Hotels need a folding luggage rack for guest rooms. Guests want to pack a suitcase without stooping, and housekeeping wants the rack out of the way in a wardrobe when it isn't used. One person must be able to open and fold it without tools. It stands against a wall and must keep the case from rubbing the wall.

It lives indoors on carpet, wood or stone. It meets wet cases, knocks and daily cleaning agents, and it must not mark the floor. It is a middle-priced product: it has to look good in a furnished room, but hotels buy it by the hundred, so cost counts.

The maker supplies hotel furniture and metalware. It has wood, sheet-metal, tube, machining, upholstery and finishing shops, and buys from moulders, foundries, platers and fastener dealers.

| Need | Target or limit |
|---|---|
| Yearly volume | 5,000 |
| Load | 50 kg, even if it all bears on one narrow strip; 75 kg spread, without lasting bend |
| Largest case, lying flat on the resting surface | 750 × 500 mm |
| Height of resting surface | 480 to 590 mm |
| Openings in resting surface | 80 mm at most |
| Stop behind the case | at least 120 mm above the surface; takes a 200 N push; keeps the case 40 mm off the wall |
| Open size | at most 660 wide, 550 deep, 760 mm high |
| Folded size | at most 920 long, 200 mm thick |
| Mass | 6 kg at most |
| Gap between members that slide past each other | 4 mm at most |
| Rocking on a flat floor | 1 mm at most |
| Folding life | 10,000 cycles |

# The design

**What the load does to a rack that folds**

The folded thickness of 200 mm rules out fixed legs. I take two frames crossed in an X, turning on one axis across the rack. Something must stop them spreading. A rigid deck could do it, but 500 × 408 mm of 12 mm plywood weighs about 1.6 kg. On top of about 5.1 kg of steel frame that breaks the 6 kg limit, and the deck would need its own hinge and catch. Straps between the two top rails weigh about 0.2 kg in all, form the deck, stop the opening and fold away by themselves. A load only pulls them tighter.

I put the pivot 272 mm above the floor and the rail centres at 524, which brings the top of the straps to 533. The legs lean 39° from plumb. At 45° the feet would spread to about 600 mm, over the 550 limit. At 30° the rails would be only 291 mm apart, a poor seat for a 500 mm case. At 39° the rails are 408 apart and the rack is 492 deep.

With 50 kg centred on the deck, each rail carries 250 N. Moments about the pivot give the pull across the straps: 250 × (204 + 220) / 260, or about 410 N. Each pivot therefore carries about 205 N. Each foot carries 125 N at a lever of 220 mm, which is 27.5 N m in the leg at the pivot. A 500 mm case against the back stop sits about 50 mm forward of centre and puts about 155 N on each front foot, still less than the 190 N of 75 kg spread evenly.

**Holding the case off the wall**

The simplest stop is a bar between the rear legs, carried straight on. At the required height those legs would make the rack about 570 mm deep. I bend the line instead: the outer legs end in a mitre at 533 mm, and plumb uprights 142 mm long carry the back rail. Its top is 136 mm above the deck. The rear feet meet the wall first, and the back rail then holds the case about 50 mm off it. It costs no folded thickness: the uprights reach about 100 mm to one side of the legs' centre line, but stay within the thickness that the crossed legs need.

**Tube and welds**

Wet cases and scratches argue against plated mild steel, and plating acid would stay in the closed hollows. I use polished 304 stainless tube, counted at a yield of 205 MPa. The legs and uprights are 40 × 20 × 1.2 mm. Bending at the pivot gives only 27.5 N m / 1,380 mm³ = 20 MPa, and the pivot holes lie on the neutral axis. What sets the wall is the end moments of the strap rails, which bend the flat leg faces. I estimate 26 N m there at 75 kg, against about 31 that a 1.2 mm wall bears and 22 for 1.0 mm. That has to be tested. It leaves out the sharp corners at the welds, which yield sooner and need plates.

The crossbars are flat-oval tube, 30 × 15 mm, lying level. The flat top seats the webbing and the round edge turns it gently. With the whole 50 kg centred on the middle strap, and the rail ends taken as free to turn, the two bending stresses are 74 and 86 MPa. Their sum of 160 is an upper bound for the plain tube, as the peaks lie at different points of the oval; the edges of the rivet holes see more locally, which the load test must cover. A 1 mm wall would give 225 on the same sum, so the strap rails get 1.5 mm. The two stretchers and the back rail carry no straps and keep 1 mm.

At 5,000 a year, saw stops, drill jigs and two welding jigs are enough. All cuts are plane, and every bar end lands wholly on a flat leg face. The closed bars have a 3 mm vent; in the strap rails the rivet holes do that work. I TIG weld the frames, dress them and polish them before any plastic goes on.

**Straps**

Four 40 mm straps over the same width would leave 104 mm openings. Five at 108 mm pitch leave 68. Sewn loops would have to go on before welding and polishing, so I wrap black polyester webbing half round each rail, fold the end double underneath and set two blind rivets through both plies. At 25,000 straps a year, a heated cutter that pierces and trims in one stroke pays. It also seals the yarns and keeps the lengths equal.

**A pivot that doesn't squeeze the tube**

A bolt through both legs would show outside, and its tightness would crush thin walls and decide the friction. I clinch an M6 rivet nut into the outer leg's inboard wall and drive the screw from inside. It clamps a turned brass sleeve, 23 mm long, solidly against the nut. The inner leg turns round the sleeve on a moulded acetal bush 22 mm long. A wave washer fills the remaining 1 mm and gives a light drag, estimated at 2 N at the front rail. The nut's flange and the bush's flange, 1.5 mm each, keep the legs 3 mm apart.

Screws, washers, rivet nuts and blind rivets are bought. Caps in LDPE and feet in thermoplastic rubber are injection moulded, with ribbed shanks that press into the tube ends. There are 20,000 feet and 10,000 upright caps a year, which carries small moulds. The buffers, 10,000 behind the uprights and 10,000 under the inner legs, are moulded in the same rubber; two of the straps' blind rivets hold each one. The leg caps drawn below need no mould, as welded plates are to replace them.

**Putting it together**

Saw and drill the tubes, weld each upright to its leg and dress that joint, as the rear rail's end will sit only about 1 mm from it, then weld and polish both frames. Set the rivet nuts, press in the caps, feet and bushes, and rivet the buffers to the uprights and inner legs. Nest the inner frame in the outer; a ramp on each bush flange leads it over its nut. Drive the two screws with their washers and sleeves, using thread locker. Last, hold the rack open in a fixture, wrap the straps and rivet them from below.

**Check against the brief**

- Volume: 5,000 a year suits the jigs, small moulds and strap cutter.
- Load: missed by estimate at the rail welds. The rails' beam sums pass against 205 MPa, rivet holes aside: 160 MPa with 50 kg centred on one strap, about 164 in the shorter front rail if that load sits 50 mm forward, and about 130 with 75 kg spread. The sharp corners at the rail welds are the weak spot. Without weld fillets I estimate local yielding from about 600 N spread, or 345 N on one strap, short of the 750 and 500 N asked. Plates must spread the rail ends' moments over the leg faces; their size has to be worked out, clear of the inner legs in folding. The rivet nut's seat in a single 1.2 mm wall also has to bear the pivot's overhang. With 50 kg on an end strap that is about 370 N × 13 mm = 4.8 N m. The seat has to be worked out, and the wall backed if it falls short; the rivets' hold in the webbing isn't shown either. The first frames must be loaded before release, straps included.
- Largest case: carried, but missed as to lying flat. The front leg caps stand 12 mm above the straps, so a case longer than about 515 mm rests its front on them and tips slightly towards the back rail. Shorter legs would recover only about 4 mm before the cut reaches the rail's weld. The front legs must end level with the straps, closed by welded plates instead of caps; that joint has to be worked out along with its reinforcement.
- Surface height: met, 533 mm. Openings: met, 68 mm.
- Back stop: height met, 136 mm. A 200 N push gives at most 59 MPa in the rail, well under 205; its welds have to be worked out along with the strap rails'. The distance from the wall is met, 50 mm at rest. Under that push with a light case the rack tips back, and bare uprights would touch the wall with about 35 mm left. A 10 mm rubber buffer behind each upright meets the wall first: 35 + 10 = 45 mm, of which the rubber may give 1 or 2.
- Open size: met, 600 × 492 × 686 mm.
- Folded size: met, about 830 × 131 mm with the strap loops tucked in. The buffers under the inner legs let the frames close through 64° instead of 70°. Square to the outer legs the rack is then 216 mm thick instead of 175, from an inner foot to a front leg's top 688 mm further along. A box turned 7° from the legs holds it in 216 × cos 7° − 688 × sin 7° = 131 mm.
- Mass: met as drawn, about 5.5 kg: 5.1 of frame, 0.2 of straps and nearly 0.2 of small parts. That leaves 0.5 kg for the plates still to come, so it stays open until they are sized.
- Sliding gap: met at the pivots, 3 mm. To be tested at the ends of the legs, where the welding jigs must hold them within 1 mm.
- Rocking: to be tested. It rests on the welding jigs and the strap lengths; a 2 mm strap error tilts a sole by only 0.2 mm over its length.
- Folding life: to be tested, along with the washer's force. Variation in the tube's thickness also eats into the 0.5 mm by which the bush stands proud of the leg.
- One person, no tools: met, as the frames only turn on their pivots, against about 2 N of drag.
- Floor and cleaning: not shown. The feet's rubber has to be tried for stains on wood and stone, and all materials with the hotels' cleaning agents.
- Cost: not costed.

Some other points stay open. No catch holds the rack shut, only the drag; if it swings open when carried, it needs one. Bare inner legs would end the folding on the outer stretcher, metal on metal, which could mark the polish and pinch a finger. The pinch I don't accept: soft buffers under the inner legs meet the stretcher first and hold the bare metal 25 mm apart, the usual clearance for a finger. Their tips can still nip, if softly, so their shape and hardness must be settled on samples. A small heavy bag that doesn't reach both rails will make the straps sag and draw the rails inward. The brief's narrow strip may lie that way too, so how far 50 kg closes the rack has to be worked out, and a brace added if the surface sinks too low.

I have yet to draw two changes into the model below: the plates at the rail welds and the level ends of the front legs. Both hold up its release, because the brief's targets are missed without them.

design.py (build123d, millimetres) builds the pieces and their assembly, and ends with product, the parts list, where each made piece names the folder of its shop programs. Its other words: bodies: what moves as one, the first standing still; joins: how the copies of a body hold; joints: a tree, each at 0 in the pose drawn; holds_by: the pair that keeps a setting, or hand, or load; lifted: off the floor for this move; flexible: thin and springy; stops: copies that meet at the end of a range; order: each copy with the way it comes from, and how far; show: about six seconds of the product at work; set: formed after fitting; slings: cloth or cord fast to two bodies; in_place: wound, tied or threaded where it sits; carries: the load of its use; yearly: how many are made in a year; spec: the ratings, loads, sizes and flows of such a product.

FILE: design.py
"""Folding luggage rack: two welded tube frames on two pivots, five straps and a back rail."""
from math import asin, atan2, cos, degrees, hypot, radians, sin, tan

from build123d import *


SIDES = (-1, 1)
UP, DOWN = (Align.CENTER, Align.CENTER, Align.MIN), (Align.CENTER, Align.CENTER, Align.MAX)

# Tube stock
LEG_W, LEG_T, LEG_R, WALL = 40, 20, 2, 1.2  # the wall bears the bars' end moments
BAR_W, BAR_H = 30, 15  # flat oval, lying level
RAIL_WALL, CROSSBAR_WALL = 1.5, 1
BAR_FLAT = BAR_W - BAR_H
VENT_D, VENT_FROM_END = 3, 30  # lets the air out in welding

# Frames, standing open; lengths along a leg count from the pivot
WIDTH = 600
PIVOT_Z = 272
LEAN = 39  # of the legs, from plumb
KNEE_MITRE, TOP_MITRE = LEAN / 2, 28
OUTER_UP, INNER_UP, UPRIGHT_L = 336, 340, 142
STRETCHER_Z, RAIL_Z, BACK_RAIL_Z = 85, 524, 662
SOLE = 3

# Straps
STRAPS, STRAP_PITCH, STRAP_W, STRAP_T = 5, 108, 40, 1.5
HEM_L, HEM_TAIL = 12, 10  # from the rivets to the fold and to the cut end
FOLD_R, FOLD_PINCH, PLY_GAP = STRAP_T, 45, 0.05  # the fold is a small loop that closes onto the first ply
RIVET_SPACING, RIVET_HEAD_D, RIVET_HEAD_H = 20, 12, 2
RIVET_D, RIVET_L, RIVET_BULB_D, RIVET_BORE, RIVET_HOLE_D = 4, 9, 6, 2, 4.1  # as set
HEM_T = 2 * STRAP_T + PLY_GAP

# Pivot: screw, sleeve and rivet nut are drawn up solid on the outer leg; the inner leg turns on them with its bush
BOLT_D, BOLT_L = 6, 35
HEAD_D, HEAD_H, HEAD_BLEND, KEY, KEY_DEPTH = 13, 2, 1.2, 4, 2
NUT_D, NUT_L, NUT_FLANGE_D, NUT_FLANGE_T = 9, 11, 13, 1.5  # M6 rivet nut as set
NUT_BULGE_D, NUT_BULGE_H, NUT_MOUTH_D, NUT_THREAD_L = 11.5, 2, 7.2, 6.5
PIVOT_HOLE_D, SEAT_D, SEAT_L = 12.5, 12.7, WALL  # the bush's seat is tight in the reamed hole
BUSH_L, BUSH_BORE, BUSH_DRAFT = 22, 10.2, 0.6  # the bore opens to both ends; the press fit closes it again under the seat
FLANGE_D, FLANGE_T = 20, 1.5  # keeps the polished legs apart
RAMP_W, RAMP_H = 3, 0.8  # leads the flange over the nut in nesting; the legs spring by the welded frames' error
WAVE_D, WAVE_BORE, WAVE_T, WAVES = 13, 8.2, 0.5, 2
WAVE_FREE, WAVE_FITTED = 1.4, 1  # about 130 N on the bush's end, for 0.7 N m of drag from both pivots
SLEEVE_D, SLEEVE_BORE, SLEEVE_CHAMFER, NECK_D, NECK_L = 10, 6.2, 0.2, 8, 1.6
BUSH_MOUTH_D = BUSH_BORE + BUSH_L * tan(radians(BUSH_DRAFT))
SLEEVE_L = BUSH_L + WAVE_FITTED
LEG_GAP = NUT_FLANGE_T + FLANGE_T

# Caps and feet; insets count from the tube's outside
CAP_H, CAP_END_H, CAP_INSET, CAP_BLEND = 8, 3.5, 2, 1.5
CAP_RIM, RIM_INSET = 1.5, 0.05
CAP_WALL, CORE_BLEND = 2, 0.6
SHANK_L, SHANK_INSET, SHANK_WALL, DRAFT = 16, WALL + 0.3, 1.5, 1
RIB_R, RIB_L, RIB_PITCH, RIB_GRIP, RIB_DRAFT = 1, 14, 9, 0.3, 0.6  # crush ribs, 0.6 over the bore at the shoulder

# Buffers: a soft block between two tabs, on the narrow side of a leg tube
WALL_BUFFER_H, STOP_BUFFER_H = 10, 25  # keeps the case off the wall; leaves room for a finger when folded
WALL_BUFFER_Z = 100  # up the upright
BUFFER_W, BUFFER_L, TAB_PITCH = LEG_T - 2 * LEG_R, 46, 32
BLOCK_W, BLOCK_L = 14, 16
TAB_T = HEM_T + RAIL_WALL - WALL  # gives the straps' rivets the same grip as on the rails


def run(z):
    """How far back the outer leg's centre line lies at height z; the inner leg's lies as far forward."""
    return (z - PIVOT_Z) * tan(radians(LEAN))


LEG_DOWN = (PIVOT_Z - SOLE) / cos(radians(LEAN))
KNEE_Z = PIVOT_Z + OUTER_UP * cos(radians(LEAN))
OUTER_X = (WIDTH - LEG_T) / 2
INNER_X = OUTER_X - LEG_T - LEG_GAP
OUTER_BAR_L, INNER_BAR_L = 2 * OUTER_X - LEG_T, 2 * INNER_X - LEG_T
RAIL_SPAN = 2 * run(RAIL_Z)
STRAP_XS = [(i - (STRAPS - 1) / 2) * STRAP_PITCH for i in range(STRAPS)]
RIVET_XS = [x + s * RIVET_SPACING / 2 for x in STRAP_XS for s in SIDES]
LOOP_D = 2 * FOLD_R + STRAP_T  # of the fold's centre line; from there the webbing slants up to the first ply
SLANT_L = (LOOP_D * cos(radians(FOLD_PINCH)) - STRAP_T - PLY_GAP) / sin(radians(FOLD_PINCH))
LAP_L = HEM_L + HEM_TAIL - LOOP_D * sin(radians(FOLD_PINCH)) - SLANT_L * cos(radians(FOLD_PINCH))
RIB_X, RIB_Y = (size / 2 - WALL - RIB_R + RIB_GRIP for size in (LEG_T, LEG_W))
RIBS = [(RIB_X, (i - 1.5) * RIB_PITCH) for i in range(4)] + [(s * RIB_PITCH / 2, RIB_Y) for s in SIDES]

# Folding ends when the buffers under the inner legs meet the rear edge of the outer stretcher
STOP_Y, STOP_Z = -run(STRETCHER_Z) - BAR_FLAT / 2, PIVOT_Z - STRETCHER_Z
STOP_REACH = (LEG_W + BAR_H) / 2 + STOP_BUFFER_H
STOP_BUFFER_Z = -((STOP_Y**2 + STOP_Z**2 - STOP_REACH**2) ** 0.5)  # along the inner leg
FOLD = LEAN + degrees(atan2(STOP_Y, STOP_Z) - asin(STOP_REACH / hypot(STOP_Y, STOP_Z)))


def mitre(z, angle):
    """The plane of a slanted cut across a leg tube."""
    return Plane((0, 0, z), x_dir=(1, 0, 0), z_dir=(0, -sin(radians(angle)), cos(radians(angle))))


def leg_tube(low, high):
    """Leg tube along z between two cuts, each (z, angle)."""
    with BuildPart() as tube:
        with BuildSketch(Plane.XY.offset(low[0] - LEG_W)):
            RectangleRounded(LEG_T, LEG_W, LEG_R)
            offset(amount=-WALL, mode=Mode.SUBTRACT)
        extrude(amount=high[0] - low[0] + 2 * LEG_W)
        split(bisect_by=mitre(*low), keep=Keep.TOP)
        split(bisect_by=mitre(*high), keep=Keep.BOTTOM)
    return tube.part


OUTER_CUTS = (-LEG_DOWN, LEAN), (OUTER_UP, KNEE_MITRE)
INNER_CUTS = (-LEG_DOWN, -LEAN), (INNER_UP, -TOP_MITRE)
UPRIGHT_CUTS = (0, -KNEE_MITRE), (UPRIGHT_L, KNEE_MITRE)


def buffer_tube(cuts, y, z):
    """Leg tube drilled for a buffer's two rivets, in the narrow wall at y only."""
    with BuildPart() as tube:
        add(leg_tube(*cuts))
        with Locations([(0, y, z + s * TAB_PITCH / 2) for s in SIDES]):
            Cylinder(RIVET_HOLE_D / 2, LEG_T, rotation=(90, 0, 0), mode=Mode.SUBTRACT)
    return tube.part


def make_outer_leg(side):
    with BuildPart() as leg:
        add(leg_tube(*OUTER_CUTS))
        with BuildSketch(Plane.YZ):  # seat of the M6 rivet nut, in the inboard wall only
            Circle(NUT_D / 2)
        extrude(amount=-side * LEG_T, mode=Mode.SUBTRACT)
    return leg.part


def make_inner_leg():
    with BuildPart() as leg:
        add(buffer_tube(INNER_CUTS, -LEG_W / 2, STOP_BUFFER_Z))
        with Locations(Plane.YZ):
            Hole(PIVOT_HOLE_D / 2)
    return leg.part


def make_upright():  # the right one is as the left
    return buffer_tube(UPRIGHT_CUTS, LEG_W / 2, WALL_BUFFER_Z)


def oval_bar(length, wall, hole_d, hole_xs):
    """Flat-oval tube along x, drilled through its lower wall."""
    with BuildPart() as bar:
        with BuildSketch(Plane.YZ):
            SlotOverall(BAR_W, BAR_H)
            offset(amount=-wall, mode=Mode.SUBTRACT)
        extrude(amount=length / 2, both=True)
        with BuildSketch():
            with Locations([(x, 0) for x in hole_xs]):
                Circle(hole_d / 2)
        extrude(amount=-BAR_H, mode=Mode.SUBTRACT)
    return bar.part


def make_strap_rail(length):
    return oval_bar(length, RAIL_WALL, RIVET_HOLE_D, RIVET_XS)  # holes for 4 mm blind rivets


def make_crossbar(length):
    return oval_bar(length, CROSSBAR_WALL, VENT_D, [length / 2 - VENT_FROM_END])


def make_strap():
    """Webbing over both rails and half round each; its hot-cut ends lie doubled underneath, and the rivets pass through both plies."""
    wrap_r = (BAR_H + STRAP_T) / 2
    with BuildPart() as strap:
        with BuildSketch(Plane.YZ):
            with BuildLine():
                deck = Line((0, wrap_r), ((RAIL_SPAN + BAR_FLAT) / 2, wrap_r))
                wrap = JernArc(deck @ 1, deck % 1, wrap_r, -180)
                ply = PolarLine(wrap @ 1, BAR_FLAT / 2 + HEM_L, 180)
                fold = JernArc(ply @ 1, ply % 1, LOOP_D / 2, 180 + FOLD_PINCH)
                slant = PolarLine(fold @ 1, SLANT_L, FOLD_PINCH)
                pinch = JernArc(slant @ 1, slant % 1, LOOP_D / 2, -FOLD_PINCH)
                PolarLine(pinch @ 1, LAP_L, 0)
            trace(line_width=STRAP_T)
            mirror(about=Plane.YZ)
        extrude(amount=STRAP_W / 2, both=True)
        with BuildSketch():
            with GridLocations(RIVET_SPACING, RAIL_SPAN, 2, 2):
                Circle(RIVET_HOLE_D / 2)
        extrude(amount=-BAR_H, mode=Mode.SUBTRACT)
    return strap.part


def slanted_block(angle, *levels):
    """A solid between outlines of a mitred tube end, each (z, inset)."""
    with BuildPart() as block:
        for z, inset in levels:
            with BuildSketch(mitre(z, angle)):
                RectangleRounded(LEG_T - 2 * inset, (LEG_W - 2 * inset) / cos(radians(angle)), LEG_R)
        loft(ruled=True)
    return block.part


def plug(angle, head, under_head):
    """A head on a ribbed shank that is pressed into the bore of a mitred 40 x 20 tube; cored out as far as under_head reaches."""
    taper = SHANK_L * tan(radians(DRAFT))
    inside = SHANK_INSET + SHANK_WALL
    with BuildPart() as core:
        add(slanted_block(angle, (SHANK_L, inside + taper), (-SHANK_L, inside - taper)))
        add(under_head, mode=Mode.INTERSECT)
        fillet(core.faces().sort_by(Axis((0, 0, 0), mitre(0, angle).z_dir))[-1].edges(), CORE_BLEND)
    with BuildPart() as body:
        add(head)
        add(slanted_block(angle, (0, SHANK_INSET), (-SHANK_L, SHANK_INSET + taper)))
        with Locations([(s * x, s * y, s * y * tan(radians(angle)) + RIB_R - RIB_L) for s in SIDES for x, y in RIBS]):
            tip = RIB_R - RIB_L * tan(radians(RIB_DRAFT))
            Cone(tip, RIB_R, RIB_L, align=UP)
            Cone(tip / 4, tip, 2 * RIB_R, align=DOWN)  # lead-in
        add(core.part, mode=Mode.SUBTRACT)
    return body.part


def crown(angle, depth):
    """The cylinder that a cap's top lies on, or one that much deeper."""
    half, rise = LEG_W / 2 / cos(radians(angle)), CAP_H - CAP_END_H
    radius = (half**2 + rise**2) / (2 * rise)
    with BuildPart() as drum:
        with Locations(mitre(0, angle).offset(CAP_H - radius)):
            Cylinder(radius - depth, 2 * LEG_T, rotation=(0, 90, 0))
    return drum.part


def make_cap(angle):
    with BuildPart() as head:
        add(slanted_block(angle, (0, 0), (CAP_RIM, RIM_INSET), (2 * CAP_H, 2 * CAP_INSET)))
        add(crown(angle, 0), mode=Mode.INTERSECT)
        fillet(head.faces().filter_by(GeomType.CYLINDER).sort_by(SortBy.AREA)[-1].edges(), CAP_BLEND)
    return plug(angle, head.part, crown(angle, CAP_WALL))


def make_foot():
    sole = slanted_block(LEAN, (0, 0), (SOLE / cos(radians(LEAN)), RIM_INSET))
    return plug(LEAN, sole, slanted_block(LEAN, (0, 0), (-2 * SHANK_L, 0)))


def make_buffer(height):
    """Lies along the tube in y and stands off it in z; a rivet goes through each tab."""
    with BuildPart() as buffer:
        for width, length, top in ((BUFFER_W, BUFFER_L, TAB_T), (BLOCK_W, BLOCK_L, height)):
            for z in (0, top):
                taper = 2 * z * tan(radians(DRAFT))
                with BuildSketch(Plane.XY.offset(z)):
                    RectangleRounded(width - taper, length - taper, LEG_R)
            loft(ruled=True)
        with Locations([(0, s * TAB_PITCH / 2, 0) for s in SIDES]):
            Hole(RIVET_HOLE_D / 2)
    return buffer.part


def make_bush():
    """Pressed through the inner leg from outboard. Its flange runs on the rivet nut, and its far end under the wave washer."""
    taper_l = BUSH_L - FLANGE_T - SEAT_L
    with BuildPart() as bush:
        Cone(FLANGE_D / 2 - RAMP_W, FLANGE_D / 2, RAMP_H, align=DOWN)
        Cylinder(FLANGE_D / 2, FLANGE_T - RAMP_H, align=UP)
        Cylinder(SEAT_D / 2, FLANGE_T - RAMP_H + SEAT_L, align=UP)
        with Locations((0, 0, BUSH_L - RAMP_H)):
            Cone(SEAT_D / 2, SEAT_D / 2 - taper_l * tan(radians(BUSH_DRAFT)), taper_l, align=DOWN)
        with Locations((0, 0, BUSH_L / 2 - RAMP_H)):
            Cone(BUSH_BORE / 2, BUSH_MOUTH_D / 2, BUSH_L / 2, align=UP, mode=Mode.SUBTRACT)
            Cone(BUSH_MOUTH_D / 2, BUSH_BORE / 2, BUSH_L / 2, align=DOWN, mode=Mode.SUBTRACT)
    return bush.part


def make_sleeve():
    """Takes the pivot screw's preload past bush and leg; its neck centres the wave washer."""
    with BuildPart() as sleeve:
        Cylinder(SLEEVE_D / 2, SLEEVE_L - NECK_L, align=UP)
        chamfer(sleeve.edges().filter_by(GeomType.CIRCLE), SLEEVE_CHAMFER)
        Cylinder(NECK_D / 2, SLEEVE_L, align=UP)
        Hole(SLEEVE_BORE / 2)
    return sleeve.part


def make_wave_washer():
    """At its free height, so that it reaches into the screw's head and the bush by as much as they squeeze it."""
    rise, turn = WAVE_FREE - WAVE_T, [radians(a) for a in range(0, 360, 15)]
    with BuildPart() as washer:
        rims = [Edge.make_spline([(d / 2 * cos(a), d / 2 * sin(a), rise * sin(WAVES * a / 2) ** 2) for a in turn], periodic=True)
                for d in (WAVE_BORE, WAVE_D)]
        extrude(Face.make_surface_from_curves(*rims), amount=WAVE_T, dir=(0, 0, 1))
    return washer.part


def make_rivet_nut():
    with BuildPart() as nut:
        Cylinder(NUT_FLANGE_D / 2, NUT_FLANGE_T, align=UP)
        Cylinder(NUT_D / 2, NUT_L, align=DOWN)
        with Locations((0, 0, -WALL)):
            Cylinder(NUT_BULGE_D / 2, NUT_BULGE_H, align=DOWN)
        with Locations((0, 0, NUT_FLANGE_T)):
            CounterBoreHole(BOLT_D / 2, NUT_MOUTH_D / 2, NUT_FLANGE_T + NUT_L - NUT_THREAD_L)
    return nut.part


def make_pivot_screw():
    """M6 furniture connector bolt for a 4 mm hexagon key."""
    with BuildPart() as screw:
        Cylinder(HEAD_D / 2, HEAD_H, align=UP)
        fillet(screw.edges().sort_by(Axis.Z)[-1], HEAD_BLEND)
        Cylinder(BOLT_D / 2, BOLT_L, align=DOWN)
        with BuildSketch(Plane.XY.offset(HEAD_H)):
            RegularPolygon(KEY / 2, 6, major_radius=False)
        extrude(amount=-KEY_DEPTH, mode=Mode.SUBTRACT)
    return screw.part


def make_strap_rivet():
    """Blind rivet whose large flange clamps the webbing like a washer."""
    with BuildPart() as rivet:
        Cylinder(RIVET_HEAD_D / 2, RIVET_HEAD_H / 4, align=UP)
        with Locations((0, 0, RIVET_HEAD_H)):
            Cone(RIVET_HEAD_D / 2, RIVET_D / 2, RIVET_HEAD_H * 3 / 4, align=DOWN)
        Cylinder(RIVET_D / 2, RIVET_L, align=DOWN)
        with Locations((0, 0, -HEM_T - RAIL_WALL)):
            Cone(RIVET_D / 2, RIVET_BULB_D / 2, RIVET_BULB_D / 2, align=DOWN)
        Hole(RIVET_BORE / 2)
    return rivet.part


def copies(name, count):
    return [f"{name}-{i + 1}" for i in range(count)]


if __name__ == "__main__":
    outer = [Location((s * OUTER_X, 0, PIVOT_Z), (-LEAN, 0, 0)) for s in SIDES]
    inner = [Location((s * INNER_X, 0, PIVOT_Z), (LEAN, 0, 0)) for s in SIDES]
    knees = [Location((s * OUTER_X, run(KNEE_Z), KNEE_Z)) for s in SIDES]
    pivots = [Location((s * OUTER_BAR_L / 2, 0, PIVOT_Z), (0, -s * 90, 0)) for s in SIDES]  # z points inboard
    fixings = [Location((x, s * RAIL_SPAN / 2, RAIL_Z - BAR_H / 2 - HEM_T), (180, 0, 0)) for s in SIDES for x in RIVET_XS]
    wall_seats = [at * Location((0, LEG_W / 2, WALL_BUFFER_Z), (-90, 0, 0)) for at in knees]
    stop_seats = [at * Location((0, -LEG_W / 2, STOP_BUFFER_Z), (90, 0, 0)) for at in inner]
    fixings += [at * Pos(0, s * TAB_PITCH / 2, TAB_T) for at in wall_seats + stop_seats for s in SIDES]
    inner_leg, upright, crossbar, strap = make_inner_leg(), make_upright(), make_crossbar(OUTER_BAR_L), make_strap()
    upright_cap, leg_cap, foot = make_cap(KNEE_MITRE), make_cap(TOP_MITRE), make_foot()
    wall_buffer, stop_buffer = make_buffer(WALL_BUFFER_H), make_buffer(STOP_BUFFER_H)
    rivet_nut, sleeve, pivot_screw, strap_rivet = make_rivet_nut(), make_sleeve(), make_pivot_screw(), make_strap_rivet()
    bush, wave_washer = make_bush(), make_wave_washer()
    assembly = Compound(children=[
        outer[0] * make_outer_leg(-1),  # Left outer leg-1
        outer[1] * make_outer_leg(1),  # Right outer leg-1
        *[at * upright for at in knees],  # Upright
        Location((0, run(STRETCHER_Z), STRETCHER_Z)) * crossbar,  # Outer crossbar-1
        Location((0, run(KNEE_Z), BACK_RAIL_Z)) * crossbar,  # Outer crossbar-2
        Location((0, run(RAIL_Z), RAIL_Z)) * make_strap_rail(OUTER_BAR_L),  # Rear rail-1
        *[at * inner_leg for at in inner],  # Inner leg
        Location((0, -run(STRETCHER_Z), STRETCHER_Z)) * make_crossbar(INNER_BAR_L),  # Inner crossbar-1
        Location((0, -run(RAIL_Z), RAIL_Z)) * make_strap_rail(INNER_BAR_L),  # Front rail-1
        *[at * Pos(0, 0, UPRIGHT_L) * upright_cap for at in knees],  # Upright cap
        *[at * Location((0, 0, INNER_UP), (0, 0, 180)) * leg_cap for at in inner],  # Leg cap
        *[at * Location((0, 0, -LEG_DOWN), (180, 0, 0)) * foot for at in outer],  # Foot
        *[at * Location((0, 0, -LEG_DOWN), (0, 180, 0)) * foot for at in inner],  # Foot
        *[at * wall_buffer for at in wall_seats],  # Wall buffer
        *[at * stop_buffer for at in stop_seats],  # Stop buffer
        *[at * rivet_nut for at in pivots],  # Rivet nut
        *[at * Pos(0, 0, NUT_FLANGE_T) * sleeve for at in pivots],  # Pivot sleeve
        *[at * Pos(0, 0, NUT_FLANGE_T + RAMP_H) * bush for at in pivots],  # Pivot bush
        *[at * Pos(0, 0, NUT_FLANGE_T + BUSH_L - (WAVE_FREE - WAVE_FITTED) / 2) * wave_washer for at in pivots],  # Wave washer
        *[at * Pos(0, 0, NUT_FLANGE_T + SLEEVE_L) * pivot_screw for at in pivots],  # Pivot screw
        *[Location((x, 0, RAIL_Z)) * strap for x in STRAP_XS],  # Strap
        *[at * strap_rivet for at in fixings],  # Strap rivet
    ])

# Ornamental tube to ASTM A554, sized on a yield of 205 MPa
STEEL = {"material": "stainless steel 304", "finish": "polished stainless steel"}
CAP = {"material": "LDPE", "finish": "#b9b5b0 plastic"}
OUTER_LEGS = ["Left outer leg-1", "Right outer leg-1"]
PER_RAIL = len(RIVET_XS)
STRAP_RIVETS = copies("Strap rivet", 2 * PER_RAIL)
BUFFER_RIVETS = copies("Strap rivet", 2 * PER_RAIL + 8)[2 * PER_RAIL:]  # the same rivet, two to a buffer; the wall buffers' come first

product = {
    "name": "Folding luggage rack",
    "yearly": 5000,

    "pieces": {
        "Left outer leg": {"folder": "left_outer_leg", **STEEL},
        "Right outer leg": {"folder": "right_outer_leg", **STEEL},
        "Upright": {"folder": "upright", **STEEL},
        "Inner leg": {"folder": "inner_leg", **STEEL},
        "Outer crossbar": {"folder": "outer_crossbar", **STEEL},
        "Inner crossbar": {"folder": "inner_crossbar", **STEEL},
        "Rear rail": {"folder": "rear_rail", **STEEL},
        "Front rail": {"folder": "front_rail", **STEEL},
        "Upright cap": {"folder": "upright_cap", **CAP},
        "Leg cap": {"folder": "leg_cap", **CAP},
        "Foot": {"folder": "foot", "material": "TPE", "finish": "#8f8b88 plastic"},
        "Wall buffer": {"folder": "wall_buffer", "material": "TPE", "finish": "#8f8b88 plastic"},
        "Stop buffer": {"folder": "stop_buffer", "material": "TPE", "finish": "#8f8b88 plastic"},
        "Strap": {"folder": "strap", "material": "fabric", "finish": "black fabric"},  # woven polyester webbing
        "Pivot sleeve": {"folder": "pivot_sleeve", "material": "brass C360", "finish": "brass"},
        "Pivot bush": {"folder": "pivot_bush", "material": "acetal (POM)", "finish": "#8f8b88 plastic"},
        "Rivet nut": {"bought": "blind rivet nut M6, stainless, knurled, flat head 13, grip 0.5 to 3", "material": "stainless steel 304",
                      "finish": "stainless steel", "set": True,
                      "threads": [{"male": False, "d": BOLT_D, "pitch": 1, "from": [0, 0, NUT_THREAD_L - NUT_L], "to": [0, 0, -NUT_L]}]},
        "Wave washer": {"bought": "wave washer 8.2 x 13 x 0.5, two waves, 1.4 high when free", "material": "stainless spring steel 301",
                        "finish": "stainless steel", "flexible": True},
        "Pivot screw": {"bought": "furniture connector bolt M6 x 35, stainless, flat head 13", "material": "stainless steel 304",
                        "finish": "stainless steel",  # drawn up on the sleeve to 4 N m, with thread locker
                        "threads": [{"male": True, "d": BOLT_D, "pitch": 1, "from": [0, 0, 0], "to": [0, 0, -BOLT_L]}]},
        "Strap rivet": {"bought": "blind rivet 4 x 10, stainless, large flange 12", "material": "stainless steel 304",
                        "finish": "stainless steel", "set": True},
    },
    "bodies": {
        "outer frame": OUTER_LEGS,
        "inner frame": [*copies("Inner leg", 2), "Inner crossbar-1", "Front rail-1", *copies("Leg cap", 2), "Foot-3", "Foot-4",
                        *copies("Pivot bush", 2), *STRAP_RIVETS[:PER_RAIL], *copies("Stop buffer", 2), *BUFFER_RIVETS[4:]],
    },
    "joins": [
        # TIG welds, dressed and polished
        *[[leg, f"Upright-{i}", "weld"] for i, leg in enumerate(OUTER_LEGS, 1)],
        *[[leg, bar, "weld"] for leg in OUTER_LEGS for bar in ("Outer crossbar-1", "Rear rail-1")],
        *[[post, "Outer crossbar-2", "weld"] for post in copies("Upright", 2)],
        *[[leg, bar, "weld"] for leg in copies("Inner leg", 2) for bar in ("Inner crossbar-1", "Front rail-1")],
        # Rivet nuts and rivets are set blind, by pulling; each rivet also clamps its strap or buffer
        *[[f"Rivet nut-{i}", leg, "stake"] for i, leg in enumerate(OUTER_LEGS, 1)],
        *[[rivet, "Front rail-1", "stake"] for rivet in STRAP_RIVETS[:PER_RAIL]],
        *[[rivet, "Rear rail-1", "stake"] for rivet in STRAP_RIVETS[PER_RAIL:]],
        *[[rivet, f"Upright-{i // 2 + 1}", "stake"] for i, rivet in enumerate(BUFFER_RIVETS[:4])],
        *[[rivet, f"Inner leg-{i // 2 + 1}", "stake"] for i, rivet in enumerate(BUFFER_RIVETS[4:])],
        *[[f"Upright cap-{i}", f"Upright-{i}", "press"] for i in (1, 2)],
        *[[f"{name}-{i}", f"Inner leg-{i}", "press"] for name in ("Leg cap", "Pivot bush") for i in (1, 2)],
        *[[f"Foot-{i}", leg, "press"] for i, leg in enumerate(OUTER_LEGS + copies("Inner leg", 2), 1)],
    ],
    "joints": [
        {"name": "fold", "type": "hinge", "on": "outer frame", "moves": "inner frame", "at": [0, 0, PIVOT_Z], "axis": [-1, 0, 0],
         "range": [0, FOLD], "lifted": True, "holds_by": ["Wave washer-1", "Pivot bush-1"]},
    ],
    "stops": [{"joint": "fold", "at": FOLD, "between": [buffer, "Outer crossbar-1"]} for buffer in copies("Stop buffer", 2)],
    "slings": [[name, "outer frame", "inner frame"] for name in copies("Strap", STRAPS)],  # taut, they stop the opening

    "order": [
        {"put": ["Left outer leg-1"]},
        {"put": ["Upright-1"], "from": [0, 0, 1], "travel": 30},
        {"put": [*copies("Outer crossbar", 2), "Rear rail-1"], "from": [1, 0, 0], "travel": 30},
        {"group": "right side", "steps": [{"put": ["Right outer leg-1"]}, {"put": ["Upright-2"], "from": [0, 0, 1], "travel": 30}]},
        {"put": ["@right side"], "from": [1, 0, 0], "travel": 30},
        *[{"put": [f"Rivet nut-{i}"], "from": [-s, 0, 0], "travel": 20} for i, s in enumerate(SIDES, 1)],
        {"put": copies("Upright cap", 2), "from": [0, 0, 1], "travel": 50},
        {"put": ["Foot-1", "Foot-2"], "from": [0, -sin(radians(LEAN)), -cos(radians(LEAN))], "travel": 60},
        {"put": copies("Wall buffer", 2), "from": [0, 1, 0], "travel": 30},
        {"put": BUFFER_RIVETS[:4], "from": [0, 1, 0], "travel": 20},
        {"group": "inner frame", "steps": [
            {"put": ["Inner leg-1"]},
            {"put": ["Inner crossbar-1", "Front rail-1"], "from": [1, 0, 0], "travel": 30},
            {"put": ["Inner leg-2"], "from": [1, 0, 0], "travel": 30},
            {"put": copies("Leg cap", 2), "from": [0, -sin(radians(LEAN)), cos(radians(LEAN))], "travel": 50},
            {"put": ["Foot-3", "Foot-4"], "from": [0, sin(radians(LEAN)), -cos(radians(LEAN))], "travel": 60},
            {"put": copies("Stop buffer", 2), "from": [0, -cos(radians(LEAN)), -sin(radians(LEAN))], "travel": 30},
            {"put": BUFFER_RIVETS[4:], "from": [0, -cos(radians(LEAN)), -sin(radians(LEAN))], "travel": 20},
            *[{"put": [f"Pivot bush-{i}"], "from": [s, 0, 0], "travel": 30} for i, s in enumerate(SIDES, 1)],
        ]},
        {"put": ["@inner frame"], "from": [0, -sin(radians(LEAN)), cos(radians(LEAN))], "travel": 500},
        *[{"group": f"pivot pin {i}", "steps": [{"put": [f"Pivot sleeve-{i}"]},
                                                *[{"put": [f"{name}-{i}"], "from": [-s, 0, 0], "travel": 40} for name in ("Wave washer", "Pivot screw")]]}
          for i, s in enumerate(SIDES, 1)],
        *[{"put": [f"@pivot pin {i}"], "from": [-s, 0, 0], "travel": 50} for i, s in enumerate(SIDES, 1)],
        {"put": copies("Strap", STRAPS), "in_place": "wound"},  # laid half round each rail, with the rack held open in a fixture
        {"put": STRAP_RIVETS, "from": [0, 0, -1], "travel": 20},
    ],
    "show": [{"move": {"fold": FOLD}, "seconds": 3}, {"move": {"fold": 0}, "seconds": 3}],
    "carries": [{"on": copies("Strap", STRAPS), "newtons": 500}],  # a 50 kg suitcase, which is no piece of the rack
    "spec": {"size": [WIDTH, 490, 685], "loads": [{"on": "Strap-3", "newtons": 500, "way": [0, 0, -1]}]},  # misuse: all of it on one strap
}
